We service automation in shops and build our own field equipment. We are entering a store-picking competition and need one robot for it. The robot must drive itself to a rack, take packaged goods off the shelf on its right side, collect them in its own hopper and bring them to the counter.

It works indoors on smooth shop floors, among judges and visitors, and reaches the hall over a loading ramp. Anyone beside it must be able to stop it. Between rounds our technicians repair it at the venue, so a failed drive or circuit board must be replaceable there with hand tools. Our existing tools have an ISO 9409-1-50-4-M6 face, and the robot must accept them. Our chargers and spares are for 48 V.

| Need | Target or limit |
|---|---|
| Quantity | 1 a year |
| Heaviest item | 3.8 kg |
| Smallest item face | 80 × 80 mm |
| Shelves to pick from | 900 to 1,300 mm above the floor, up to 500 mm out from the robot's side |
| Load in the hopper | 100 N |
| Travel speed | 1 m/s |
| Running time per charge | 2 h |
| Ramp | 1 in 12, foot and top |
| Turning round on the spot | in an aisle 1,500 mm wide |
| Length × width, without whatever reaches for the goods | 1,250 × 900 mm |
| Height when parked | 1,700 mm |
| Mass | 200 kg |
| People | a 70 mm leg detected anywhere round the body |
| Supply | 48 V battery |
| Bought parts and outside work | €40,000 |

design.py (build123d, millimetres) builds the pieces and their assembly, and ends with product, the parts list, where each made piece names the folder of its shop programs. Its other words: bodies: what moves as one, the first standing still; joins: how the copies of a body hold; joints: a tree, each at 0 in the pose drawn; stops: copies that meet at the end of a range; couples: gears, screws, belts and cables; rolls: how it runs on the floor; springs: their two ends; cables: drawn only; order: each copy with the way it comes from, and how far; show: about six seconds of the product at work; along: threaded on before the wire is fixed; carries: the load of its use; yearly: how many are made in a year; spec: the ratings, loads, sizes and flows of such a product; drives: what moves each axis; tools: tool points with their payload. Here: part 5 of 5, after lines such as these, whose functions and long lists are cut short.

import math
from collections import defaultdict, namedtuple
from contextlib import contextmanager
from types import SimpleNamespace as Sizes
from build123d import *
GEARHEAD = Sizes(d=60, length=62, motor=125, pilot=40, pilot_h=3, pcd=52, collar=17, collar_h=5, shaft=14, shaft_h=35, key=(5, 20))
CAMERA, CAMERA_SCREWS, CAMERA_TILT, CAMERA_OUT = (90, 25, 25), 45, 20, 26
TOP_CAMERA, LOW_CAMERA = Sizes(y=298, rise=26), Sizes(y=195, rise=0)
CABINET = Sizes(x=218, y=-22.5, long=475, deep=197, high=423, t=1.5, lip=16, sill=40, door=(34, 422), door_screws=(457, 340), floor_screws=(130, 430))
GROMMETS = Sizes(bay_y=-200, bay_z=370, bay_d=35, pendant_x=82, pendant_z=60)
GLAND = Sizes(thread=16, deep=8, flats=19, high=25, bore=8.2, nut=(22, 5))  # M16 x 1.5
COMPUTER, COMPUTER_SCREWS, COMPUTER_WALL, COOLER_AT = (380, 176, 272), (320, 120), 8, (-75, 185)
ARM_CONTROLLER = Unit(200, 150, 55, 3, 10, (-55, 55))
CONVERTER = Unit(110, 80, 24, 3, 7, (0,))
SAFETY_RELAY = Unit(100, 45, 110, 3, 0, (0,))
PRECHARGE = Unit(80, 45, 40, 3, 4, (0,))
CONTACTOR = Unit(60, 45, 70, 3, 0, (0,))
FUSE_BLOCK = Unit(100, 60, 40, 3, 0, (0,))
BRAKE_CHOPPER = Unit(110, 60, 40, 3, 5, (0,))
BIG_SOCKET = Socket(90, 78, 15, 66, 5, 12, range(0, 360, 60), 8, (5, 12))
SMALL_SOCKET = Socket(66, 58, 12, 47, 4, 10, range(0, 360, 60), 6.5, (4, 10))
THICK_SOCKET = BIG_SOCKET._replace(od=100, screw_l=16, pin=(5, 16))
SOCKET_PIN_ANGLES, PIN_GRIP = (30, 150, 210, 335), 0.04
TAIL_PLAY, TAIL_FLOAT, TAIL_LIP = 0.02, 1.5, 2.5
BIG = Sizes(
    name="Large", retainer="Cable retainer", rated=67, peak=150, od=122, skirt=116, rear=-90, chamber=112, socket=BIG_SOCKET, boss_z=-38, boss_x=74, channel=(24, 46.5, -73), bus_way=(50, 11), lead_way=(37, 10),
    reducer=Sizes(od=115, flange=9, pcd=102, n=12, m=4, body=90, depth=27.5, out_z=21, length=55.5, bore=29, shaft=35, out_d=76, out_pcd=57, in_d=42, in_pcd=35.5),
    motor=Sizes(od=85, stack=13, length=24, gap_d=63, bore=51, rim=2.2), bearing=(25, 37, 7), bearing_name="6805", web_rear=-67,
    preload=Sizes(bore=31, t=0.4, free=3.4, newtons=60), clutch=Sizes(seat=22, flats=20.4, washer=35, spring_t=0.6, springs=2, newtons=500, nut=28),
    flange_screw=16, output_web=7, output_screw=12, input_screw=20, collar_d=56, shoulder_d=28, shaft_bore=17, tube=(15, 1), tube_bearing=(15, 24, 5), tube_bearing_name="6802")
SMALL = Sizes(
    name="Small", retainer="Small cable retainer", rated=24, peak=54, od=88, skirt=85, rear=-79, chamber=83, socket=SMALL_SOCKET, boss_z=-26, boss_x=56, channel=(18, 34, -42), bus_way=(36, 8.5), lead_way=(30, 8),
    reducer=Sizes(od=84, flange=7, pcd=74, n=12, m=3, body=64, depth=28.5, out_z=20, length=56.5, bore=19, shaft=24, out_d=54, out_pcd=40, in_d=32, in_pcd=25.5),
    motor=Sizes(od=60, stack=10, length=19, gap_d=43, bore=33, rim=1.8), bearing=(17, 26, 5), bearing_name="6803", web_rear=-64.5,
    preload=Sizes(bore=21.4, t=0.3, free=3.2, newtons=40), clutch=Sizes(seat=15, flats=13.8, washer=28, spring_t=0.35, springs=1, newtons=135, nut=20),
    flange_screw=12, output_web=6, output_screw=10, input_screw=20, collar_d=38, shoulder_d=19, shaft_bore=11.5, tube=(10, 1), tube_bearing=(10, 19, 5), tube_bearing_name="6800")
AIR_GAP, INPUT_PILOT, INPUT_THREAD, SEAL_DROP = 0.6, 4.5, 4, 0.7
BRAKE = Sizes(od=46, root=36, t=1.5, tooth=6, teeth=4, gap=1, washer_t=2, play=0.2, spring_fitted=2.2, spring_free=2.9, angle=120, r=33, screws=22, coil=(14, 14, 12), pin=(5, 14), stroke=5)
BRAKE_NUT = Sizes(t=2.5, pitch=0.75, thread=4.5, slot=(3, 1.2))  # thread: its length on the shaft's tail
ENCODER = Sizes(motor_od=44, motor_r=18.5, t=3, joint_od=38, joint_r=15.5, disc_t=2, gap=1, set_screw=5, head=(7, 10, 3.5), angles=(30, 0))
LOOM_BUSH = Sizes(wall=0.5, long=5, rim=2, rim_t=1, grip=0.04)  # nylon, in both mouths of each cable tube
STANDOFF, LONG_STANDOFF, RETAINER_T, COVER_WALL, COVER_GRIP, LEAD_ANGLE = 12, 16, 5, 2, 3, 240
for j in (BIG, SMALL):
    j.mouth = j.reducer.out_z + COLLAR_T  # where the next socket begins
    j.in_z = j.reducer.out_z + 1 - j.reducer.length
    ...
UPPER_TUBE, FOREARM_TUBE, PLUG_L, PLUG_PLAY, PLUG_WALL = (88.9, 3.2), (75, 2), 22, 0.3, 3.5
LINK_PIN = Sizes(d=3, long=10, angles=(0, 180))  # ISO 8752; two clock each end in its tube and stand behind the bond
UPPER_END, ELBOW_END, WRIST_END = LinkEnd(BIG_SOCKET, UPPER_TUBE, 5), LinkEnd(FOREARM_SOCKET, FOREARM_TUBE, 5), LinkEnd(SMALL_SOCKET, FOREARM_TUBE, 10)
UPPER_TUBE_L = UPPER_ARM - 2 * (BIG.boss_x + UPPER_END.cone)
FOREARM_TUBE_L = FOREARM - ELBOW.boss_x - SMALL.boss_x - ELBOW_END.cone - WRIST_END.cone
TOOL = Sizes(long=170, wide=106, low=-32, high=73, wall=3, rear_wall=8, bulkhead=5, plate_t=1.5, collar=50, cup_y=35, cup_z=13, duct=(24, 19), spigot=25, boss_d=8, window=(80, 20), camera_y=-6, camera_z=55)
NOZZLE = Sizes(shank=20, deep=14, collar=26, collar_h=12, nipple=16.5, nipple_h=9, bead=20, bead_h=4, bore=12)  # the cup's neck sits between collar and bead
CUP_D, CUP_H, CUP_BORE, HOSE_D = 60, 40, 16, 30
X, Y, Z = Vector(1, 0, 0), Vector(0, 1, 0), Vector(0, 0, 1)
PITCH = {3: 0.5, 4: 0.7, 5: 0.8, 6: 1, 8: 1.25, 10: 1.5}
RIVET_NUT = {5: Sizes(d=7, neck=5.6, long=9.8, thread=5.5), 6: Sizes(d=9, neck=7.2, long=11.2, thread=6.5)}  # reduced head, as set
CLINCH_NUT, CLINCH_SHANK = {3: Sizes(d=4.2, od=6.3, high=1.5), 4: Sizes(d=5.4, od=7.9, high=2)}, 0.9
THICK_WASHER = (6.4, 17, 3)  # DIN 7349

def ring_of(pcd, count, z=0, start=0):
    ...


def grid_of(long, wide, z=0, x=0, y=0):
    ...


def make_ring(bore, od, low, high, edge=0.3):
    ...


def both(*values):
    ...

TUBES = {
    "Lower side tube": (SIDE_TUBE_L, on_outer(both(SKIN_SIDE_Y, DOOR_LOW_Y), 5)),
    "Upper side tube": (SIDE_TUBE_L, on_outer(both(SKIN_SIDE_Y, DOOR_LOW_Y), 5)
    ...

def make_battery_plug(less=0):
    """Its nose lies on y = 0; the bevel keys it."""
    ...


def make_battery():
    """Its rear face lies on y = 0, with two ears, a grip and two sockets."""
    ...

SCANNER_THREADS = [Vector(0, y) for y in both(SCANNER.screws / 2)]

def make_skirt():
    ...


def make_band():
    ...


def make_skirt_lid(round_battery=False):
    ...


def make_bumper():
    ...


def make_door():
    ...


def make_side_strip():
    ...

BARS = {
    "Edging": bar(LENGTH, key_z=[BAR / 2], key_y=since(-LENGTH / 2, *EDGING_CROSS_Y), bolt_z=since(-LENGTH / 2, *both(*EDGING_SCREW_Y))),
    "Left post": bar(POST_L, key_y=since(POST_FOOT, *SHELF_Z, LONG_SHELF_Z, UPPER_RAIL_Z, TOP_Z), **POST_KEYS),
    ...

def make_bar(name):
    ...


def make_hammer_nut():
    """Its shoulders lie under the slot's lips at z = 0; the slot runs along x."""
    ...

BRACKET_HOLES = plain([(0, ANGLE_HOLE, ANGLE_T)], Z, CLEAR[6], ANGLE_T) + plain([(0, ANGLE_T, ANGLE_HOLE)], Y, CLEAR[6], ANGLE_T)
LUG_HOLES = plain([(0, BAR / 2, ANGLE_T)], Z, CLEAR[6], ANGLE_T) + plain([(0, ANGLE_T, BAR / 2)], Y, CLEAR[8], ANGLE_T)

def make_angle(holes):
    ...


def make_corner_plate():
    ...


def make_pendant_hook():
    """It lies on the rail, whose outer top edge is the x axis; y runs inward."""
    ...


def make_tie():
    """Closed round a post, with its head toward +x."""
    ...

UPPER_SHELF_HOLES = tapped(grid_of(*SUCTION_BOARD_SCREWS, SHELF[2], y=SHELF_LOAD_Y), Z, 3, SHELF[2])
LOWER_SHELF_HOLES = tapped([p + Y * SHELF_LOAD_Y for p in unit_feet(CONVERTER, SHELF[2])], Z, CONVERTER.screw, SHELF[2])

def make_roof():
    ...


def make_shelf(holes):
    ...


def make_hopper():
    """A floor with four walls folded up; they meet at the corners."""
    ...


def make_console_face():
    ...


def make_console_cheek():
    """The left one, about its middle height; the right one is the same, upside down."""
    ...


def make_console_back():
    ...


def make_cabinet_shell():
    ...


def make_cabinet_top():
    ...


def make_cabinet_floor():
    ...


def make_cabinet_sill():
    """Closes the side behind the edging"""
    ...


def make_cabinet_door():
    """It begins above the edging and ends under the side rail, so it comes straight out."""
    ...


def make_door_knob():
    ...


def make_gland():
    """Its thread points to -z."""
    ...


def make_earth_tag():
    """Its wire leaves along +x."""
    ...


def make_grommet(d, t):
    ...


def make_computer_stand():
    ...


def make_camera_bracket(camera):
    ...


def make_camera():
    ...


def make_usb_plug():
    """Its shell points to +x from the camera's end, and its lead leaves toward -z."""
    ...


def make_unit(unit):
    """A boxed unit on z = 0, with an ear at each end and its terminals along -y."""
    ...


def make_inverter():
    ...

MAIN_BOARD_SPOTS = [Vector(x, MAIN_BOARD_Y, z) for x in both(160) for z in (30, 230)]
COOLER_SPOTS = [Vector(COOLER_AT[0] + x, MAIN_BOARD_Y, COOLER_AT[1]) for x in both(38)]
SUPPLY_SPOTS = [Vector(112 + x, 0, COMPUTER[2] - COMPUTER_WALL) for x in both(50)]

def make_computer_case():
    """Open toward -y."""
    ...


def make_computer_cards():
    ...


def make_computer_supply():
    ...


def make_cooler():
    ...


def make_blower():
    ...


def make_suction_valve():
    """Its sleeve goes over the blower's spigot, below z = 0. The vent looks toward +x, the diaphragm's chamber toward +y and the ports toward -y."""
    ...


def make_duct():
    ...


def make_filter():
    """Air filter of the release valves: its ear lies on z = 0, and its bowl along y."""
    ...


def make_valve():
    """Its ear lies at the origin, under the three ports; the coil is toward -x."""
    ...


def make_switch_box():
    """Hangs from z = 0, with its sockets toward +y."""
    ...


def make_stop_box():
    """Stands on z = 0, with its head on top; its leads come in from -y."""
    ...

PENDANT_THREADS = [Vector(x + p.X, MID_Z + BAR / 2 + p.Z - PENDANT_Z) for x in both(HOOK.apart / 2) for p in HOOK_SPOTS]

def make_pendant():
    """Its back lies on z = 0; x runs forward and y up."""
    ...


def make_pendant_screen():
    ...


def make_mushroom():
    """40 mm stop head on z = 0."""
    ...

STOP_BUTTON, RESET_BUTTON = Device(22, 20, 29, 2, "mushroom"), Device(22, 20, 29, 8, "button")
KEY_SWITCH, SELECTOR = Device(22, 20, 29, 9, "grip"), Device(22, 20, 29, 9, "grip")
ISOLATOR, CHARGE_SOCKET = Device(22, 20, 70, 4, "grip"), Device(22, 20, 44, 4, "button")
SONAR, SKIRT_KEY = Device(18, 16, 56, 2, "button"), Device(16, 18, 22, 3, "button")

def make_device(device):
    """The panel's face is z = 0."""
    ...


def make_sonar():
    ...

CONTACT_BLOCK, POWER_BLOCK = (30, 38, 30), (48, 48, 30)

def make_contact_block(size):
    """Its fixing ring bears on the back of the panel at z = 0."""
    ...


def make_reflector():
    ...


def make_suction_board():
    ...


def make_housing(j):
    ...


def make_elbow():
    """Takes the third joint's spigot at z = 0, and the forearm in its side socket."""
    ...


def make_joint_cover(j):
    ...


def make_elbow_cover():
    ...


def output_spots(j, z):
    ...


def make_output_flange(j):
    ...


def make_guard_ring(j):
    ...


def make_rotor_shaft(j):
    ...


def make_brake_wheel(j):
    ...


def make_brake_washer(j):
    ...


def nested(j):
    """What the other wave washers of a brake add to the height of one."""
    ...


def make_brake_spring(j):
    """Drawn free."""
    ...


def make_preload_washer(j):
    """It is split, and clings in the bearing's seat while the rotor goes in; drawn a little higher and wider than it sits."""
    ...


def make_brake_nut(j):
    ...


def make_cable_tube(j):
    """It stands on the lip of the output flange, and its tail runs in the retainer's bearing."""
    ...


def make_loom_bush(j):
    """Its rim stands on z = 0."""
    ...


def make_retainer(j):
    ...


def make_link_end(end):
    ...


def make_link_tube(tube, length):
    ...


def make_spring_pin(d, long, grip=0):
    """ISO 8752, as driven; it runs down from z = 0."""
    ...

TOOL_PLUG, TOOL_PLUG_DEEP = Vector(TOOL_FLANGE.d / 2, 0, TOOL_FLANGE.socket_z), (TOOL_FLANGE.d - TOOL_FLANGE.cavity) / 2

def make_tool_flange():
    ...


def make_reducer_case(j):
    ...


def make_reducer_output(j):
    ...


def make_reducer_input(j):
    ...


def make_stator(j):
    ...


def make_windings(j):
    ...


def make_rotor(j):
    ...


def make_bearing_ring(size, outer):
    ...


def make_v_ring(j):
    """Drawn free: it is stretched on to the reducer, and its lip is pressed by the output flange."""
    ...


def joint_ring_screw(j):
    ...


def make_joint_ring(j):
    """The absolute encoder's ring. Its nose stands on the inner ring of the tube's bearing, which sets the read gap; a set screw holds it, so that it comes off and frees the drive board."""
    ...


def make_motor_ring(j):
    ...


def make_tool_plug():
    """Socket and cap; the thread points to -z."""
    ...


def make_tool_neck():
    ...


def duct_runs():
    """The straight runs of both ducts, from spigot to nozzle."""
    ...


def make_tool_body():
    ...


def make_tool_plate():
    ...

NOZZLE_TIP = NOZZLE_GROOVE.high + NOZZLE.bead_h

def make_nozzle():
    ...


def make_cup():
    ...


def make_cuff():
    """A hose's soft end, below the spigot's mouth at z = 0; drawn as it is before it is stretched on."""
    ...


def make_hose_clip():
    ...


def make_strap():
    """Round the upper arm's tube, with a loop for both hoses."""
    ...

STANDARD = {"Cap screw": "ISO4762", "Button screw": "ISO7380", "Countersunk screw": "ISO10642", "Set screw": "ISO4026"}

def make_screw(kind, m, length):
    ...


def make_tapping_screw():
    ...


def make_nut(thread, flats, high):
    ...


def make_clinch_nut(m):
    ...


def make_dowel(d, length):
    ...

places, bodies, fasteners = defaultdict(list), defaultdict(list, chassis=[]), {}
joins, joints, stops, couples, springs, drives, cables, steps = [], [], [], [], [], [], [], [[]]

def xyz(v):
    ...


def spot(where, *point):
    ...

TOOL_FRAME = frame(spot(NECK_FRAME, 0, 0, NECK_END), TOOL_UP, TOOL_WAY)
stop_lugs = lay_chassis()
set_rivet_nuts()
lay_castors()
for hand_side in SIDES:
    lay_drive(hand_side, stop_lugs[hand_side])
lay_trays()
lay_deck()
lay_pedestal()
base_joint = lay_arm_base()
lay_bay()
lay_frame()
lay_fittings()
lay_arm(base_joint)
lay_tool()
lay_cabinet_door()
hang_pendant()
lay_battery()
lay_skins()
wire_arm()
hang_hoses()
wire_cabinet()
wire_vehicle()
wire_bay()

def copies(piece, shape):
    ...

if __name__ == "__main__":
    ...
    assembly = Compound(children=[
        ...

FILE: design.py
        *copies("Cabinet shell", make_cabinet_shell()),  # Cabinet shell
        *copies("Clinch nut M3", make_clinch_nut(3)),  # Clinch nut M3
        *copies("Cabinet floor", make_cabinet_floor()),  # Cabinet floor
        *copies("Cabinet sill", make_cabinet_sill()),  # Cabinet sill
        *copies("Cabinet top", make_cabinet_top()),  # Cabinet top
        *copies("Cabinet grommet", make_grommet(GROMMETS.bay_d, CABINET.t)),  # Cabinet grommet
        *copies("Cable gland", make_gland()),  # Cable gland
        *copies("Gland nut", make_nut(GLAND.thread, *GLAND.nut)),  # Gland nut
        *copies("Arm controller", make_unit(ARM_CONTROLLER)),  # Arm controller
        *copies("Converter", make_unit(CONVERTER)),  # Converter
        *copies("Safety relay", make_unit(SAFETY_RELAY)),  # Safety relay
        *copies("Contactor", make_unit(CONTACTOR)),  # Contactor
        *copies("Fuse block", make_unit(FUSE_BLOCK)),  # Fuse block
        *copies("Brake chopper", make_unit(BRAKE_CHOPPER)),  # Brake chopper
        *copies("Precharge unit", make_unit(PRECHARGE)),  # Precharge unit
        *copies("Cabinet door", make_cabinet_door()),  # Cabinet door
        *copies("Door knob", make_door_knob()),  # Door knob
        *copies("Computer case", make_computer_case()),  # Computer case
        *copies("Computer cards", make_computer_cards()),  # Computer cards
        *copies("Cooler", make_cooler()),  # Cooler
        *copies("Computer supply", make_computer_supply()),  # Computer supply
        *copies("Computer stand", make_computer_stand()),  # Computer stand
        *copies("Inverter", make_inverter()),  # Inverter
        *copies("Wiring duct", make_duct()),  # Wiring duct
        *copies("Blower", make_blower()),  # Blower
        *copies("Suction valve", make_suction_valve()),  # Suction valve
        *copies("Hose cuff", make_cuff()),  # Hose cuff
        *copies("Hose clip", make_hose_clip()),  # Hose clip
        *copies("Earth tag", make_earth_tag()),  # Earth tag
        *copies("Edging", make_bar("Edging")),  # Edging
        *copies("Cross rail", make_bar("Cross rail")),  # Cross rail
        *copies("Left post", make_bar("Left post")),  # Left post
        *copies("Right post", make_bar("Right post")),  # Right post
        *copies("Shelf rail", make_bar("Shelf rail")),  # Shelf rail
        *copies("Hammer nut", make_hammer_nut()),  # Hammer nut
        *copies("Lower shelf", make_shelf(LOWER_SHELF_HOLES)),  # Lower shelf
        *copies("Upper shelf", make_shelf(UPPER_SHELF_HOLES)),  # Upper shelf
        *copies("Suction board", make_suction_board()),  # Suction board
        *copies("Long shelf rail", make_bar("Long shelf rail")),  # Long shelf rail
        *copies("Air filter", make_filter()),  # Air filter
        *copies("Left side rail", make_bar("Left side rail")),  # Left side rail
        *copies("Right side rail", make_bar("Right side rail")),  # Right side rail
        *copies("Front cross rail", make_bar("Front cross rail")),  # Front cross rail
        *copies("Second post", make_bar("Second post")),  # Second post
        *copies("Top side rail", make_bar("Top side rail")),  # Top side rail
        *copies("Camera boom", make_bar("Camera boom")),  # Camera boom
        *copies("Rear rail", make_bar("Rear rail")),  # Rear rail
        *copies("Short post", make_bar("Short post")),  # Short post
        *copies("Bracket", make_angle(BRACKET_HOLES)),  # Bracket
        *copies("Rear mid rail", make_bar("Rear mid rail")),  # Rear mid rail
        *copies("Thick washer", make_ring(*THICK_WASHER[:2], 0, THICK_WASHER[2], 0.2)),  # Thick washer
        *copies("Corner plate", make_corner_plate()),  # Corner plate
        *copies("Black cable tie", make_tie()),  # Black cable tie
        *copies("White cable tie", make_tie()),  # White cable tie
        *copies("Release valve", make_valve()),  # Release valve
        *copies("Network switch", make_switch_box()),  # Network switch
        *copies("Stop box", make_stop_box()),  # Stop box
        *copies("Stop box button", make_mushroom()),  # Stop box button
        *copies("Pendant", make_pendant()),  # Pendant
        *copies("Pendant screen", make_pendant_screen()),  # Pendant screen
        *copies("Pendant stop button", make_mushroom()),  # Pendant stop button
        *copies("Pendant hook", make_pendant_hook()),  # Pendant hook
        *copies("Hopper rail", make_bar("Hopper rail")),  # Hopper rail
        *copies("Hopper bearer", make_bar("Hopper bearer")),  # Hopper bearer
        *copies("Hopper lug", make_angle(LUG_HOLES)),  # Hopper lug
        *copies("Hopper", make_hopper()),  # Hopper
        *copies("Console face", make_console_face()),  # Console face
        *copies("Console cheek", make_console_cheek()),  # Console cheek
        *copies("Key switch", make_device(KEY_SWITCH)),  # Key switch
        *copies("Contact block", make_contact_block(CONTACT_BLOCK)),  # Contact block
        *copies("Reset button", make_device(RESET_BUTTON)),  # Reset button
        *copies("Stop button", make_device(STOP_BUTTON)),  # Stop button
        *copies("Mode selector", make_device(SELECTOR)),  # Mode selector
        *copies("Console back", make_console_back()),  # Console back
        *copies("Rear roof bearer", make_bar("Rear roof bearer")),  # Rear roof bearer
        *copies("Front roof bearer", make_bar("Front roof bearer")),  # Front roof bearer
        *copies("Roof", make_roof()),  # Roof
        *copies("Top camera bracket", make_camera_bracket(TOP_CAMERA)),  # Top camera bracket
        *copies("Depth camera", make_camera()),  # Depth camera
        *copies("Low camera bracket", make_camera_bracket(LOW_CAMERA)),  # Low camera bracket
        *copies("Upper arm tube", make_link_tube(UPPER_TUBE, UPPER_TUBE_L)),  # Upper arm tube

        *copies("Link pin", make_spring_pin(LINK_PIN.d, LINK_PIN.long)),  # Link pin
        *copies("Socket pin 5x12", make_spring_pin(*BIG_SOCKET.pin, PIN_GRIP)),  # Socket pin 5x12
        *copies("Socket pin 5x16", make_spring_pin(*THICK_SOCKET.pin, PIN_GRIP)),  # Socket pin 5x16
        *copies("Socket pin 4x10", make_spring_pin(*SMALL_SOCKET.pin, PIN_GRIP)),  # Socket pin 4x10
        *copies("Upper arm end", make_link_end(UPPER_END)),  # Upper arm end
        *copies("Elbow", make_elbow()),  # Elbow
        *copies("Elbow cover", make_elbow_cover()),  # Elbow cover
        *copies("Forearm tube", make_link_tube(FOREARM_TUBE, FOREARM_TUBE_L)),  # Forearm tube
        *copies("Forearm elbow end", make_link_end(ELBOW_END)),  # Forearm elbow end
        *copies("Forearm wrist end", make_link_end(WRIST_END)),  # Forearm wrist end
        *copies("Small housing", make_housing(SMALL)),  # Small housing
        *copies("Small preload washer", make_preload_washer(SMALL)),  # Small preload washer
        *copies("Small bearing outer ring", make_bearing_ring(SMALL.bearing, True)),  # Small bearing outer ring
        *copies("Small bearing inner ring", make_bearing_ring(SMALL.bearing, False)),  # Small bearing inner ring
        *copies("Small stator", make_stator(SMALL)),  # Small stator
        *copies("Small windings", make_windings(SMALL)),  # Small windings
        *copies("Small reducer case", make_reducer_case(SMALL)),  # Small reducer case
        *copies("Small reducer output", make_reducer_output(SMALL)),  # Small reducer output
        *copies("Small reducer input", make_reducer_input(SMALL)),  # Small reducer input
        *copies("Small rotor shaft", make_rotor_shaft(SMALL)),  # Small rotor shaft
        *copies("Small rotor", make_rotor(SMALL)),  # Small rotor
        *copies("Small V-ring", make_v_ring(SMALL)),  # Small V-ring
        *copies("Small guard ring", make_guard_ring(SMALL)),  # Small guard ring
        *copies("Small output flange", make_output_flange(SMALL)),  # Small output flange
        *copies("Small cable tube", make_cable_tube(SMALL)),  # Small cable tube
        *copies("Small loom bush", make_loom_bush(SMALL)),  # Small loom bush
        *copies("Small brake washer", make_brake_washer(SMALL)),  # Small brake washer
        *copies("Small brake wheel", make_brake_wheel(SMALL)),  # Small brake wheel
        *copies("Small brake spring", make_brake_spring(SMALL)),  # Small brake spring
        *copies("Small motor encoder ring", make_motor_ring(SMALL)),  # Small motor encoder ring
        *copies("Small brake nut", make_brake_nut(SMALL)),  # Small brake nut
        *copies("Small joint encoder ring", make_joint_ring(SMALL)),  # Small joint encoder ring
        *copies("Small cable retainer", make_retainer(SMALL)),  # Small cable retainer
        *copies("Small tube bearing outer ring", make_bearing_ring(SMALL.tube_bearing, True)),  # Small tube bearing outer ring
        *copies("Small tube bearing inner ring", make_bearing_ring(SMALL.tube_bearing, False)),  # Small tube bearing inner ring
        *copies("Small cover", make_joint_cover(SMALL)),  # Small cover
        *copies("Tool flange", make_tool_flange()),  # Tool flange
        *copies("Tool dowel", make_dowel(6, 12)),  # Tool dowel
        *copies("Tool plug", make_tool_plug()),  # Tool plug
        *copies("Hose strap", make_strap()),  # Hose strap
        *copies("Tool neck", make_tool_neck()),  # Tool neck
        *copies("Tool body", make_tool_body()),  # Tool body
        *copies("USB plug", make_usb_plug()),  # USB plug
        *copies("Tool plate", make_tool_plate()),  # Tool plate
        *copies("Tapping screw", make_tapping_screw()),  # Tapping screw
        *copies("Nozzle", make_nozzle()),  # Nozzle
        *copies("Suction cup", make_cup()),  # Suction cup
        *copies("Battery", make_battery()),  # Battery
        *copies("Battery plug", make_battery_plug()),  # Battery plug
        *copies("Skirt", make_skirt()),  # Skirt
        *copies("Rear skirt lid", make_skirt_lid(round_battery=True)),  # Rear skirt lid
        *copies("Skirt lid", make_skirt_lid()),  # Skirt lid
        *copies("Sonar", make_sonar()),  # Sonar
        *copies("Sonar nut", make_nut(SONAR.thread, 24, 4)),  # Sonar nut
        *copies("Skirt key switch", make_device(SKIRT_KEY)),  # Skirt key switch
        *copies("Panel nut", make_nut(SKIRT_KEY.thread, 19, 3)),  # Panel nut
        *copies("Reflector", make_reflector()),  # Reflector
        *copies("Band", make_band()),  # Band
        *copies("Bumper", make_bumper()),  # Bumper
        *copies("Buzzer", make_device(SKIRT_KEY)),  # Buzzer
        *copies("Side strip", make_side_strip()),  # Side strip
        *copies("Door", make_door()),  # Door
        *copies("Isolator", make_device(ISOLATOR)),  # Isolator
        *copies("Power contact block", make_contact_block(POWER_BLOCK)),  # Power contact block
        *copies("Charge socket", make_device(CHARGE_SOCKET)),  # Charge socket
        *copies("Button screw M3x6", make_screw("Button screw", 3, 6)),  # Button screw M3x6
        *copies("Button screw M4x6", make_screw("Button screw", 4, 6)),  # Button screw M4x6
        *copies("Button screw M4x8", make_screw("Button screw", 4, 8)),  # Button screw M4x8
        *copies("Button screw M5x8", make_screw("Button screw", 5, 8)),  # Button screw M5x8
        *copies("Button screw M5x10", make_screw("Button screw", 5, 10)),  # Button screw M5x10
        *copies("Button screw M5x16", make_screw("Button screw", 5, 16)),  # Button screw M5x16
        *copies("Button screw M6x8", make_screw("Button screw", 6, 8)),  # Button screw M6x8
        *copies("Button screw M6x10", make_screw("Button screw", 6, 10)),  # Button screw M6x10
        *copies("Button screw M6x12", make_screw("Button screw", 6, 12)),  # Button screw M6x12
        *copies("Button screw M6x20", make_screw("Button screw", 6, 20)),  # Button screw M6x20
        *copies("Button screw M6x25", make_screw("Button screw", 6, 25)),  # Button screw M6x25
        *copies("Button screw M6x40", make_screw("Button screw", 6, 40)),  # Button screw M6x40
        *copies("Button screw M8x20", make_screw("Button screw", 8, 20)),  # Button screw M8x20
        *copies("Cap screw M3x8", make_screw("Cap screw", 3, 8)),  # Cap screw M3x8
        *copies("Cap screw M3x10", make_screw("Cap screw", 3, 10)),  # Cap screw M3x10
        *copies("Cap screw M3x12", make_screw("Cap screw", 3, 12)),  # Cap screw M3x12
        *copies("Cap screw M3x14", make_screw("Cap screw", 3, 14)),  # Cap screw M3x14
        *copies("Cap screw M3x20", make_screw("Cap screw", 3, 20)),  # Cap screw M3x20
        *copies("Cap screw M4x8", make_screw("Cap screw", 4, 8)),  # Cap screw M4x8
        *copies("Cap screw M4x12", make_screw("Cap screw", 4, 12)),  # Cap screw M4x12
        *copies("Cap screw M4x14", make_screw("Cap screw", 4, 14)),  # Cap screw M4x14
        *copies("Cap screw M4x16", make_screw("Cap screw", 4, 16)),  # Cap screw M4x16
        *copies("Cap screw M5x12", make_screw("Cap screw", 5, 12)),  # Cap screw M5x12
        *copies("Cap screw M5x30", make_screw("Cap screw", 5, 30)),  # Cap screw M5x30
        *copies("Cap screw M6x16", make_screw("Cap screw", 6, 16)),  # Cap screw M6x16
        *copies("Cap screw M6x30", make_screw("Cap screw", 6, 30)),  # Cap screw M6x30
        *copies("Cap screw M8x20", make_screw("Cap screw", 8, 20)),  # Cap screw M8x20
        *copies("Cap screw M10x50", make_screw("Cap screw", 10, 50)),  # Cap screw M10x50
        *copies("Countersunk screw M3x8", make_screw("Countersunk screw", 3, 8)),  # Countersunk screw M3x8
        *copies("Countersunk screw M4x10", make_screw("Countersunk screw", 4, 10)),  # Countersunk screw M4x10
        *copies("Countersunk screw M4x12", make_screw("Countersunk screw", 4, 12)),  # Countersunk screw M4x12
        *copies("Countersunk screw M5x12", make_screw("Countersunk screw", 5, 12)),  # Countersunk screw M5x12
        *copies("Countersunk screw M5x16", make_screw("Countersunk screw", 5, 16)),  # Countersunk screw M5x16
        *copies("Countersunk screw M6x20", make_screw("Countersunk screw", 6, 20)),  # Countersunk screw M6x20
        *copies("Countersunk screw M8x30", make_screw("Countersunk screw", 8, 30)),  # Countersunk screw M8x30
        *copies("Flanged screw M5x16", make_screw("Flanged screw", 5, 16)),  # Flanged screw M5x16
        *copies("Flanged screw M6x12", make_screw("Flanged screw", 6, 12)),  # Flanged screw M6x12
        *copies("Flanged screw M6x40", make_screw("Flanged screw", 6, 40)),  # Flanged screw M6x40
        *copies("Flanged screw M6x50", make_screw("Flanged screw", 6, 50)),  # Flanged screw M6x50
        *copies("Set screw M3x5", make_screw("Set screw", 3, 5)),  # Set screw M3x5
    ])


# ======== The product

def made(material, finish, *names):
    return {name: {"folder": name.lower().replace(" ", "_"), "material": material, "finish": finish} for name in names}


def bought(what, material, finish, grams, **more):
    return {"bought": what, "material": material, "finish": finish, "grams": grams, **more}


def threads(m, spots, into, depth, male=False, pitch=None):
    return [{"male": male, "d": m, "pitch": pitch or PITCH[m], "from": xyz(p), "to": xyz(Vector(p) + into * depth)} for p in spots]


def device_of(what, device, finish, grams):
    return bought(what, "PA6-GF30", finish, grams, threads=threads(device.thread, [(0, 0, 0)], -Z, device.deep, True, 1))


def fastener(kind, m, length):
    if kind in STANDARD:
        return {"bought": f"{STANDARD[kind]} M{m}x{length}"}
    return bought(f"flanged button head screw ISO 7380-2, M{m} x {length}", "steel", "zinc steel", round((2 + length / 5) * (m / 6) ** 2, 1), threads=threads(m, [(0, 0, 0)], -Z, length, True))


def ring_grams(bore, od, t):
    """Of steel."""
    return round(7.85e-3 * math.pi / 4 * (od ** 2 - bore ** 2) * t, 1)


def joint_pieces(j, reducer, motor, grams):
    r, c, p, e, size = j.reducer, j.clutch, j.preload, ENCODER, j.name
    return {
        **made("aluminium 6061-T6", "#8f99a8 paint", f"{size} housing"),
        **made("aluminium 6061-T6", "aluminium", f"{size} output flange", f"{size} rotor shaft"),
        **made("spring steel", "blackened steel", f"{size} brake wheel"),
        **made("phosphor bronze", "bronze", f"{size} brake washer"),
        **made("aluminium 5052-H32", "aluminium", j.retainer),
        **made("stainless steel 304", "stainless steel", f"{size} cable tube"),
        **made("acetal (POM)", "black plastic", f"{size} guard ring"),
        **made("PA12", "#8fa9c6 paint", f"{size} cover"),
        f"{size} reducer case": bought(reducer, "alloy steel", "grey steel", grams[0]),
        f"{size} reducer output": bought(reducer, "bearing steel", "bright steel", grams[1], threads=threads(r.m, output_spots(j, r.out_z), -Z, 1.5 * r.m)),
        f"{size} reducer input": bought(reducer, "alloy steel", "bright steel", grams[2], threads=threads(3, ring_of(r.in_pcd, 6, j.in_z), Z, INPUT_THREAD + 0.8)),
        f"{size} stator": bought(motor, "laminated silicon steel", "steel", grams[3]),
        f"{size} windings": bought(motor, "copper, potted", "copper", grams[4]),
        f"{size} rotor": bought(motor.replace("frameless torque motor", "magnet rotor of frameless torque motor"), "steel ring with neodymium magnets", "nickel", grams[5]),
        **{f"{size} {place} {ring} ring": {"bought": f"BEARING {name}"} for place, name in (("bearing", j.bearing_name), ("tube bearing", j.tube_bearing_name)) for ring in ("outer", "inner")},
        f"{size} loom bush": bought(f"nylon shoulder bush for a hole of {j.tube[0] - 2 * j.tube[1]} mm, {LOOM_BUSH.long} long", "PA6", "white plastic", round(j.tube[0] / 50, 1)),
        f"{size} V-ring": bought(f"V-ring seal for a {r.body} mm seat", "rubber NBR", "black rubber", round(r.body / 12)),
        f"{size} brake spring": bought(f"wave spring washer {c.seat + 0.5} x {c.washer - 1} x {c.spring_t}, three waves, free {BRAKE.spring_free - nested(j):.1f}, {c.newtons // c.springs} N at {BRAKE.spring_fitted - nested(j):.1f}",
                                       "spring steel", "blackened steel", ring_grams(c.seat + 0.5, c.washer - 1, c.spring_t), flexible=True),
        f"{size} brake nut": bought(f"slotted ring nut M{c.seat} x {BRAKE_NUT.pitch}, {c.nut} x {BRAKE_NUT.t}", "steel", "zinc steel", ring_grams(c.seat, c.nut, BRAKE_NUT.t),
                                    threads=threads(c.seat, [(0, 0, 0)], Z, BRAKE_NUT.t, pitch=BRAKE_NUT.pitch)),
        f"{size} preload washer": bought(f"split wave spring washer that clings in a {j.bearing[1]} mm bearing seat, bore {p.bore} x {p.t}, free {p.free}, {p.newtons} N at {TAIL_FLOAT}",
                                         "spring steel", "blackened steel", ring_grams(p.bore, j.bearing[1], p.t), flexible=True),
        f"{size} motor encoder ring": bought(f"magnetic encoder ring {e.motor_od} x {c.seat} on a steel hub, incremental, 48 poles", "steel", "dark grey", ring_grams(c.seat, e.motor_od, e.t)),
        f"{size} joint encoder ring": bought(f"magnetic encoder ring {e.joint_od} x {j.tube[0]}, absolute, two tracks, on a hub with an M3 thread", "steel", "dark grey", 26,
                                              threads=threads(3, [joint_ring_screw(j)], -X, e.set_screw)),
    }


CASTOR = "plate swivel castor 100 high with a 75 mm polyurethane wheel on ball bearings, 75 kg"
GEARMOTOR = "brushless servo gearmotor 48 V 200 W with encoder, spring brake 0.6 N m and planetary gearhead 60, 25 to 1, 15 N m"
DRIVE_WHEEL = "flange-mounted drive wheel 200 x 50, polyurethane on aluminium, 350 kg"
TEACH_PENDANT = "teach pendant 12 inch, 24 V 12 W, with emergency stop 2 NC, enabling switch and a 3 m cable for supply, screen, touch and stop"
PIN_BRAKE = f"pin brake solenoid 48 V 3 W, spring engaged, stroke {BRAKE.stroke}"
STOP_STATION = "emergency stop button with 40 mm head, twist release, 2 NC, in a housing with ears for two M6"
BLACK, BLACK_ANODISED, SILVER = "#1b1b1a paint", "#161617 anodised aluminium", "anodised aluminium"

product = {
    "name": "Competition store-picking robot",
    "yearly": 1,
    "pieces": {
        **made("mild steel S235", BLACK, *TUBES, "Castor pad", "Pivot lug", "Stop lug", "Bumper"),
        **made("steel DC01", BLACK, "Skirt", "Skirt lid", "Rear skirt lid", "Band", "Door", "Side strip"),
        **made("steel DC01", "#9a9b9d paint", "Cabinet shell", "Cabinet floor", "Cabinet sill", "Cabinet top"),
        **made("aluminium 5052-H32", "#9a9b9d paint", "Cabinet door"),
        **made("aluminium 6063-T6", SILVER, *BARS, "Column", "Bracket", "Hopper lug"),
        **made("aluminium 6063-T6", BLACK_ANODISED, "Rear roof bearer", "Front roof bearer"),
        **made("aluminium 6061-T6", BLACK_ANODISED, "Deck", "Tool plate", "Roof"),
        **made("aluminium 6061-T6", "#565a70 anodised aluminium", "Corner plate"),
        **made("aluminium 6061-T6", "aluminium", "Left swing arm", "Right swing arm", "Spring seat", "Pedestal foot", "Pedestal top", "Arm foot", "Upper arm tube", "Forearm tube",
               "Tool flange", "Tool neck", "Nozzle"),
        **made("aluminium 6061-T6", BLACK_ANODISED, "Upper arm end", "Forearm elbow end", "Forearm wrist end"),
        **made("aluminium 6061-T6", "#8f99a8 paint", "Elbow"),
        **made("aluminium 5052-H32", "aluminium", "Battery tray", "Driver tray", "Lower shelf", "Upper shelf", "Hopper", "Pendant hook"),
        **made("aluminium 5052-H32", BLACK_ANODISED, "Scanner bracket"),
        **made("aluminium 5052-H32", "#f0f0f2 paint", "Console face", "Console cheek", "Console back"),
        **made("aluminium 5052-H32", BLACK, "Computer stand"),
        **made("steel C45", "steel", "Wheel hub", "Pivot sleeve"),
        **made("spring steel", "blackened steel", "Wheel spring"),
        **made("PA12", "white plastic", "Top camera bracket", "Low camera bracket"),
        **made("PA12", "black plastic", "Tool body"),
        **made("PA12", "#8fa9c6 paint", "Elbow cover"),
        **made("FR4", "green", "Drive board", "Suction board"),
        **joint_pieces(BIG, "strain wave reducer, hollow unit 25 with a 4 mm output pilot, 100 to 1, 67 N m, bore 29", "frameless torque motor 85 x 13, bore 51, 48 V, 1.4 N m, 3000 rpm, with thermistor", (1428, 420, 200, 164, 168, 120)),
        **joint_pieces(SMALL, "strain wave reducer, hollow unit 17 with a 4 mm output pilot, 100 to 1, 24 N m, bore 19", "frameless torque motor 60 x 10, bore 33, 48 V, 0.5 N m, 4000 rpm, with thermistor", (680, 200, 120, 68, 70, 54)),
        "Brake solenoid": bought(PIN_BRAKE, "steel", "zinc steel", 18),
        "Brake pin": bought(PIN_BRAKE, "hardened steel", "steel", 2.2),
        "Link pin": bought("slotted spring pin ISO 8752 3 x 10, heavy duty, 6.32 kN", "spring steel", "blackened steel", 0.33, flexible=True),
        **{f"Socket pin {d}x{long}": bought(f"slotted spring pin ISO 8752 {d} x {long}, heavy duty, {shear} kN", "spring steel", "blackened steel", ring_grams(0.6 * d, d, long))
           for (d, long), shear in ((BIG_SOCKET.pin, 17.54), (THICK_SOCKET.pin, 17.54), (SMALL_SOCKET.pin, 11.24))},
        "Foot socket": bought("keyed panel socket 58 V, two 30 A and two signal contacts, flange for two M3", "PA6", "yellow plastic", 9),
        "Foot plug": bought("keyed latching plug 58 V, two 30 A and two signal contacts", "PA6", "yellow plastic", 6),
        "Skin spacer": bought("self-adhesive nylon spacer 5.3 x 18 x 3", "PA6", "black plastic", 0.8),
        "Motor read head": bought("incremental magnetic read head 3.3 V, surface mount", "epoxy", "black plastic", 1),
        "Joint read head": bought("absolute magnetic read head 3.3 V, 18 bit, surface mount", "epoxy", "black plastic", 1),
        **{name: bought(f"brass board spacer M3, {long} long, with a 6 mm stud", "brass", "brass", grams, threads=threads(3, [(0, 0, 0)], -Z, 6, True) + threads(3, [(0, 0, long)], -Z, 7))
           for name, long, grams in (("Standoff", STANDOFF, 2.5), ("Long standoff", LONG_STANDOFF, 3.4))},
        "Castor plate": bought(CASTOR, "zinc steel", "zinc steel", 153),
        "Castor fork": bought(CASTOR, "zinc steel", "zinc steel", 194),
        "Castor wheel": bought(CASTOR, "polyurethane", "grey", 87),
        "Wheel bearing outer ring": bought("sealed ball bearing 6905-2RS, 25 x 42 x 9", "bearing steel", "bright steel", 26),
        "Wheel bearing inner ring": bought("sealed ball bearing 6905-2RS, 25 x 42 x 9", "bearing steel", "bright steel", 16),
        "Gearmotor": bought(GEARMOTOR, "steel", "black paint", 2500, threads=threads(5, ring_of(GEARHEAD.pcd, 4, 0, 45), -Z, 12)),
        "Gearmotor shaft": bought(GEARMOTOR, "alloy steel", "bright steel", 90, threads=threads(5, [(0, 0, GEARHEAD.shaft_h)], -Z, 12)),
        "Wheel centre": bought(DRIVE_WHEEL, "aluminium", "aluminium", 850),
        "Tyre": bought(DRIVE_WHEEL, "polyurethane", "dark grey rubber", 520),
        "Key": bought("parallel key DIN 6885 A 5 x 5 x 20", "steel C45", "steel", 4),
        "Hub washer": bought("large washer 5.3 x 20 x 2", "steel", "zinc steel", 4.5),
        "Pivot bush": bought("flanged composite bush 15 x 17 x 9, flange 23", "steel with PTFE lining", "bronze", 5),
        "Pivot nut": bought("lock nut M10, nylon insert", "steel", "zinc steel", 11, threads=threads(10, [(0, 0, 0)], Z, 10)),
        "Castor nut": bought("lock nut M8, nylon insert", "steel", "zinc steel", 5.5, threads=threads(8, [(0, 0, 0)], Z, 8)),
        **{f"Rivet nut M{m}": bought(f"blind rivet nut M{m}, reduced head, sheet 0.5-3, steel, drawn as set", "zinc steel", "zinc steel", grams, set=True,
                                     threads=threads(m, [(0, 0, -RIVET_NUT[m].long)], Z, RIVET_NUT[m].thread)) for m, grams in ((5, 1.6), (6, 3.4))},
        **{f"Clinch nut M{m}": {"bought": f"CLINCH M{m}"} for m in CLINCH_NUT},
        "Thick washer": bought("thick washer DIN 7349, 6.4 x 17 x 3", "steel", "zinc steel", 4.6),
        "Stop pin": {"bought": "ISO2338 10x45"},
        "Foot dowel": {"bought": "ISO2338 8x20"},
        "Tool dowel": {"bought": "ISO2338 6x12"},
        "Tapping screw": {"bought": "TAPPING 2.9x9.5"},
        "Hammer nut": bought("hammer nut for profile 30, slot 8, M6, steel", "mild steel", "zinc steel", 3.2, threads=threads(6, [(0, 0, 1.6)], -Z, 5.8)),
        "Battery": bought("lithium battery pack 48 V 30 Ah in a slide-in steel case with grip, protection board and thermistor; a 60 A fuse to its main socket, 15 A for charging and a 2 A tap to the other",
                          "steel", "black paint", 13000),
        "Battery plug": bought("keyed battery plug 58 V 60 A, two poles and two auxiliary contacts", "PA6", "#77787a plastic", 35),
        "Wheel driver": bought("brushless servo driver 48 V 15 A with over-voltage cut-off, encoder output and a diode-protected brake output", "aluminium", BLACK_ANODISED, 350),
        "Base controller": bought("vehicle controller 24 V 5 W with CAN, sonar and switch inputs and three Ethernet ports", "aluminium", "grey paint", 300),
        "Arm controller": bought("fanless arm controller 24 V 30 W with CAN, Ethernet, pendant socket and terminals for two-channel stop buttons in series with the pendant's", "aluminium", "aluminium", 1800),
        "Converter": bought("DC converter 48 V to 24 V, 200 W", "aluminium", "aluminium", 380),
        "Safety relay": bought("configurable safety relay 24 V: ten two-channel inputs, two encoder inputs, contactor feedback, field selection and four outputs with delay", "PA6", "yellow plastic", 300),
        "Precharge unit": bought("precharge unit 48 V: force-guided relay, 10 ohm 50 W resistor and voltage monitor, coil 24 V", "aluminium", BLACK_ANODISED, 160),
        "Contactor": bought("DC contactor 48 V 50 A with mirror contact, coil 24 V", "PA6", "black plastic", 300),
        "Brake chopper": bought("shunt regulator 48 V with brake resistor and 2200 uF, on at 57 V, 100 W steady, 1200 W for 1 s, with thermal cut-out", "aluminium", BLACK_ANODISED, 400),
        "Door knob": bought("knob 20 mm with an M4 insert", "bakelite", "black plastic", 6, threads=threads(4, [(0, 0, 0)], Z, 8)),
        "Fuse block": bought("fuse block 58 V with six blade fuses and a negative bar", "PA6", "black plastic", 180),
        "Inverter": bought("sine inverter 48 V to 230 V 1000 W with fan, fuse, earth terminal and earth-leakage breaker", "aluminium", "#1d1f20 paint", 4200),
        "Computer case": bought("micro-ATX computer case, side panel off", "steel", "#77787a paint", 2800, threads=threads(4, grid_of(*COMPUTER_SCREWS), Z, COMPUTER_WALL)),
        "Computer cards": bought("micro-ATX main board with processor, drives, graphics and capture cards, 12 V", "FR4", "#1a2226 plastic", 2200, threads=threads(4, MAIN_BOARD_SPOTS, -Y, 8)),
        "Computer supply": bought("ATX supply 230 V 400 W with fan, fuse and earthed inlet, plugs into the main board", "steel", "#c9c9c6 paint", 1400, threads=threads(4, SUPPLY_SPOTS, -Z, 8)),
        "Cooler": bought("finned processor cooler with heat pipes and a fan between its fin stacks", "aluminium", "aluminium", 600, threads=threads(4, [p - Y * 8 for p in COOLER_SPOTS], -Y, 8)),
        "Blower": bought("two-stage brushless bypass suction blower 48 V 500 W, 30 kPa, with inlet filter", "aluminium", "dark grey paint", 1900),
        "Wiring duct": bought("slotted wiring duct 40 x 60 with foot", "PVC", "black plastic", 220),
        "Air filter": bought("intake air filter 56 x 110 with bracket and two nipples for 6 mm tube", "PP", "#dcdcdc plastic", 120),
        "Release valve": bought("3/2 solenoid pilot valve for vacuum 24 V 4 W, with bracket and nipples for 6 and 8 mm tube", "aluminium", "aluminium", 130),
        "Suction valve": bought("vacuum-piloted 3/2 diaphragm valve, bore 19, with a rubber sleeve for a 24 mm spigot, a vent and nipples for 4, 6 and 8 mm tube", "PA6", "black plastic", 160),
        "Network switch": bought("five-port Ethernet switch 24 V 4 W", "steel", "black paint", 350),
        "Laser scanner": bought("compact safety laser scanner 270 degrees, 24 V 4 W, with switched fields, two safety outputs and Ethernet", "aluminium", "black paint", 190, threads=threads(3, SCANNER_THREADS, -Z, 6)),
        "Depth camera": bought("USB depth camera 90 x 25 x 25, 5 V 3 W", "aluminium", "#d8d8d8 paint", 72, threads=threads(3, [(x, 0, 0) for x in both(CAMERA_SCREWS / 2)], Z, 4)),
        "Pendant": bought(TEACH_PENDANT, "PC-ABS", "#a9bfd2 plastic", 1200, threads=threads(5, PENDANT_THREADS, Z, 8)),
        "Pendant screen": bought(TEACH_PENDANT, "glass", "#7f8da0 plastic", 260),
        "Pendant stop button": bought(TEACH_PENDANT, "PA6", "#b3201c plastic", 40),
        "Stop box": bought(STOP_STATION, "PA6", "yellow plastic", 110),
        "Stop box button": bought(STOP_STATION, "PA6", "#c8302e plastic", 40),
        "Stop button": device_of("emergency stop button 22 mm, 40 mm head, twist release", STOP_BUTTON, "#c8302e plastic", 45),
        "Reset button": device_of("push button head 22 mm, momentary, flush", RESET_BUTTON, "#d8d8d8 plastic", 25),
        "Key switch": device_of("key switch head 22 mm, 2 positions", KEY_SWITCH, "#3a3a3a plastic", 45),
        "Mode selector": device_of("selector switch head 22 mm, 2 positions", SELECTOR, "#3a3a3a plastic", 25),
        "Isolator": device_of("battery isolator handle, 22 mm hole", ISOLATOR, "#2a2a2a plastic", 60),
        "Charge socket": device_of("charging socket 58 V 10 A with cap, 22 mm hole", CHARGE_SOCKET, "#2a2a2a plastic", 40),
        "Sonar": device_of("ultrasonic sensor M18, 24 V, with flange", SONAR, "#343434 plastic", 30),
        "Skirt key switch": device_of("brake release key switch 16 mm, two poles, 58 V 2 A", SKIRT_KEY, "#55565a plastic", 20),
        "Buzzer": device_of("panel buzzer 16 mm, 24 V", SKIRT_KEY, "black plastic", 12),
        "Contact block": bought("contact block with fixing ring, two poles, 24 V 6 A", "PA6", "black plastic", 35, threads=threads(22, [(0, 0, 0)], -Z, 20, pitch=1)),
        "Power contact block": bought("power contact block with fixing ring, two poles, 58 V 63 A", "PA6", "black plastic", 80, threads=threads(22, [(0, 0, 0)], -Z, 20, pitch=1)),
        "Sonar nut": bought("panel nut M18 x 1", "brass", "nickel", 8, threads=threads(SONAR.thread, [(0, 0, 0)], Z, 4, pitch=1)),
        "Panel nut": bought("panel nut M16 x 1", "brass", "nickel", 2.8, threads=threads(SKIRT_KEY.thread, [(0, 0, 0)], Z, 3, pitch=1)),
        "Reflector": bought("self-adhesive reflector 55 x 14", "acrylic", "white plastic", 1),
        "Cabinet grommet": bought("rubber grommet for a 35 mm hole, 1.5 mm panel", "rubber", "black rubber", 3),
        "Deck grommet": bought("rubber grommet for a 44 mm hole, 6 mm panel", "rubber", "black rubber", 6),
        "Cable gland": bought("cable gland M16 x 1.5 for 5 to 10 mm cable", "PA6", "grey plastic", 6, threads=threads(GLAND.thread, [(0, 0, 0)], -Z, GLAND.deep, True, 1.5)),
        "Gland nut": bought("gland nut M16 x 1.5", "PA6", "grey plastic", 1.3, threads=threads(GLAND.thread, [(0, 0, 0)], Z, GLAND.nut[1], pitch=1.5)),
        "Earth tag": bought("bare ring terminal 4 mm2, M5", "copper, tinned", "tin", 1.5),
        "Tool plug": bought("tool socket for CAN, M8 thread, with a cap that ends the CAN line", "brass", "nickel", 9,
                            threads=threads(8, [(0, 0, 0)], -Z, TOOL_PLUG_DEEP, True)),
        "Hose cuff": bought("soft cuff for a 30 mm suction hose, on a 24 mm spigot", "rubber", "#e8e8e4 rubber", 6),
        "Hose clip": bought("worm-drive hose clip 20 to 32 mm, 9 wide", "stainless steel", "stainless steel", 15),
        "Suction cup": bought(f"bellows suction cup {CUP_D} mm, 1.5 folds, for a beaded {CUP_BORE} mm nipple", "silicone", "#9fb4dc rubber", 24),
        "USB plug": bought("angled USB-C plug, moulded on its lead", "PVC", "black plastic", 4),
        **{f"{colour} cable tie": bought("cable tie 4.8 x 200", "PA6", f"{colour.lower()} plastic", 1.3, flexible=True) for colour in ("Black", "White")},
        "Hose strap": bought("hook-and-loop strap 10 mm", "fabric", "black", 5),
        **{name: fastener(*sizes) for name, sizes in fasteners.items()},
    },
    "bodies": bodies,
    "joins": joins,
    "joints": joints,
    "stops": stops,
    "couples": couples,
    "springs": springs,
    # So the controller goes by reach and load: it lets the shoulder stay over its motor's steady 91 N m for 5 s in any minute, which keeps the gear's mean under 108,
    # and it holds the tool to 1 m/s, which is 46 deg/s when stretched; 180 deg/s is for a folded arm. In a stop the gear's losses help: the shoulder's 7 A brake with 107 to 164 N m,
    # under the 177 that the body resists, and halt a loaded arm, which is kept within 850 mm, in less than 0.5 s, before the contactors drop
    "drives": drives,
    "tools": [{"on": "Tool body-1", "at": xyz(spot(TOOL_FRAME, TOOL.long + NOZZLE.collar_h + CUP_H, 0, TOOL.cup_z)), "payload_kg": 3.8}],  # the arm's rating: 5 kg at the flange, with the tool
    "carries": [{"on": ["Hopper-1"], "newtons": 100}],
    "rolls": {"along": [0, 1, 0], "wheels": [["left wheel", "Tyre-1"], ["right wheel", "Tyre-2"]] + [[f"castor roll {k}", f"Castor wheel-{k}"] for k in range(1, 5)]},
    # Supply rails
    #   48 V, 60 A: battery (own fuse and protection), its right plug, two-pole isolator, fuse block; 10 mm2 red and black cores. The charging socket has its own lead to the left plug.
    #   48 V, 2 A: the battery's tap in the left plug feeds the brake release key, ahead of isolator and contactors.
    #   48 V drives, 40 A fuse: both contactors in series, then the second fuse block, with 15 A each for the two wheel drivers (red cables) and 20 A for the arm.
    #     Red 10 mm2 cores go through the contactors, and a black one returns from the second fuse block's negative bar to the first's.
    #     The precharge unit bridges the second contactor. The first closes without current; 10 ohms then fill the drives' 3.7 mF with 5.4 A at most, and the second closes
    #     after 0.2 s, when the unit reports under 3 V across it. The mirror contacts of all three go back to the safety relay, which will not start on a welded one.
    #     The brake chopper lies behind the arm's fuse, so that it holds the arm's rail under 57 V even with fuse, contactors or battery open.
    #   48 V, fused each: inverter 25 A, two blowers 15 A, two converters 5 A.
    #   24 V, 8 A: the cabinet's converter feeds arm controller, safety relay, scanners, contactor coils, pendant and base controller.
    #   24 V, 8 A: the shelf's converter feeds suction board, valves and network switch.
    #   230 V, 4 A: the inverter feeds the computer by the white three-core cord, with earth; its earth terminal has a lead to a screw of its own on the deck. The computer feeds the cameras with 5 V.
    # Drivers and inputs
    #   Arm: a loom goes from the chopper to the socket under the foot, and six more from there from board to board through the hollow shafts: red 48 V and black return, and the grey CAN pair.
    #     The controller shares 18 A among the joints, more than the 14 A that a large one takes at peak torque and full speed. Only the CAN pair goes on to the capped socket in the tool flange.
    #     The tool's camera has its own black USB lead along the hoses.
    #     Each drive board runs its motor (three phase leads, 15 A peak) and its brake solenoid (red and black leads), and carries the read heads of both encoders.
    #     It reads its rail's voltage, its own heat and the winding's (grey pair), and cuts back before either is too hot.
    #   Pendant: its cable ends in the arm controller's socket, and a red lead takes its stop button and enabling switch on to the safety relay.
    #     The stop boxes on the left and front rails are in series with its stop button, by red leads from the arm controller's terminals.
    #   Wheels: each wheel driver runs its gearmotor, brake and encoder by one black hybrid cable, and has CAN from the base controller. It brakes with 15 N m at most,
    #     as the spring brake does, so that the castors stay down. The release key lifts both brakes by red leads of its own, and its second pole bars the drivers.
    #   Base controller: four sonars, the key's second pole and the buzzer by grey leads; both scanners' data and the network switch by blue ones; 24 V and CAN from the arm controller.
    #   Suction board: both valves and both blowers' speed inputs (black leads), two pressure sensors (blue tubes), the computer (white USB lead).
    #     To let go, it switches a release valve, which turns the suction valve's pilot tube from filtered air (white tube) to the blower's vacuum. The suction valve then shuts the blower off
    #     and vents the hose through 19 mm: 38 l/s into 1.1 l, so the cup is free in 0.1 s. Without power the valves stay on suction. Each sensor's tube ends on the hose's side of its valve.
    #     Each cup pulls 76 N at 30 kPa: both hold the payload twice over sideways, and four times hanging.
    #   Emergency stop: the buttons of console, pendant and both stop boxes open both channels of the safety relay. It tells the controllers to brake at once, and drops the contactors 0.5 s later;
    #     the brakes then close on standing motors. It latches until the reset button is pressed, which works whatever the scanners see. Each console control has a lead of its own.
    #   Protective stop: a scanner's safety outputs (grey leads) halt arm and wheels under power, and the robot goes on by itself 2 s after the field is clear.
    #     The relay watches that standstill on the wheels' encoders (grey leads) and the arm controller's safe output, and makes an emergency stop if anything moves.
    #   Fields: the relay picks them by the wheels' speeds. Driving, 0.5 m ahead and close along the sides; turning, a circle round the body; standing to pick, 0.9 m beyond the arm's reach,
    #     but cut back on the right to the rack's face, which the scanners must see as their reference and which itself keeps people out.
    #   Teaching: with the key turned and the selector on teach, the fields are muted, and the robot moves only at 250 mm/s and while the pendant's enabling switch is held.
    #   The fans of computer and inverter are fed inside their units.
    "cables": cables,
    "order": steps[0],
    "show": [
        {"move": {"roll": -400}, "seconds": 1},  # drives along the rack
        {"move": {"base": 12, "shoulder": 52, "elbow": -22, "wrist 1": -30, "wrist 2": -12, "wrist 3": 90}, "seconds": 1.2},  # reaches in square to the rack, with the cups one over the other
        {"move": {"base": 0, "shoulder": 0, "elbow": 0, "wrist 1": 0, "wrist 2": 0, "wrist 3": 0}, "seconds": 1},  # draws the item out
        {"move": {"base": -85}, "seconds": 1},
        {"move": {"shoulder": 25, "elbow": -25, "wrist 1": 45, "wrist 2": 15}, "seconds": 0.8},  # lets it down into the hopper
        {"move": {"base": 0, "shoulder": 0, "elbow": 0, "wrist 1": 0, "wrist 2": 0}, "seconds": 1.2},
    ],
    "spec": {"size": [None, 1110, 1540], "grams": 145000, "volts": 48, "run_hours": 2,
             "flows": [{"of": "air", "bar": 0.3, "bore": NOZZLE.bore - 1, "in": xyz(spot(TOOL_FRAME, *(run[-1] + X * NOZZLE_TIP))), "out": xyz(spot(TOOL_FRAME, *(run[0] * 0.9 + run[1] * 0.1)))}
                       for run in duct_runs()]},
}
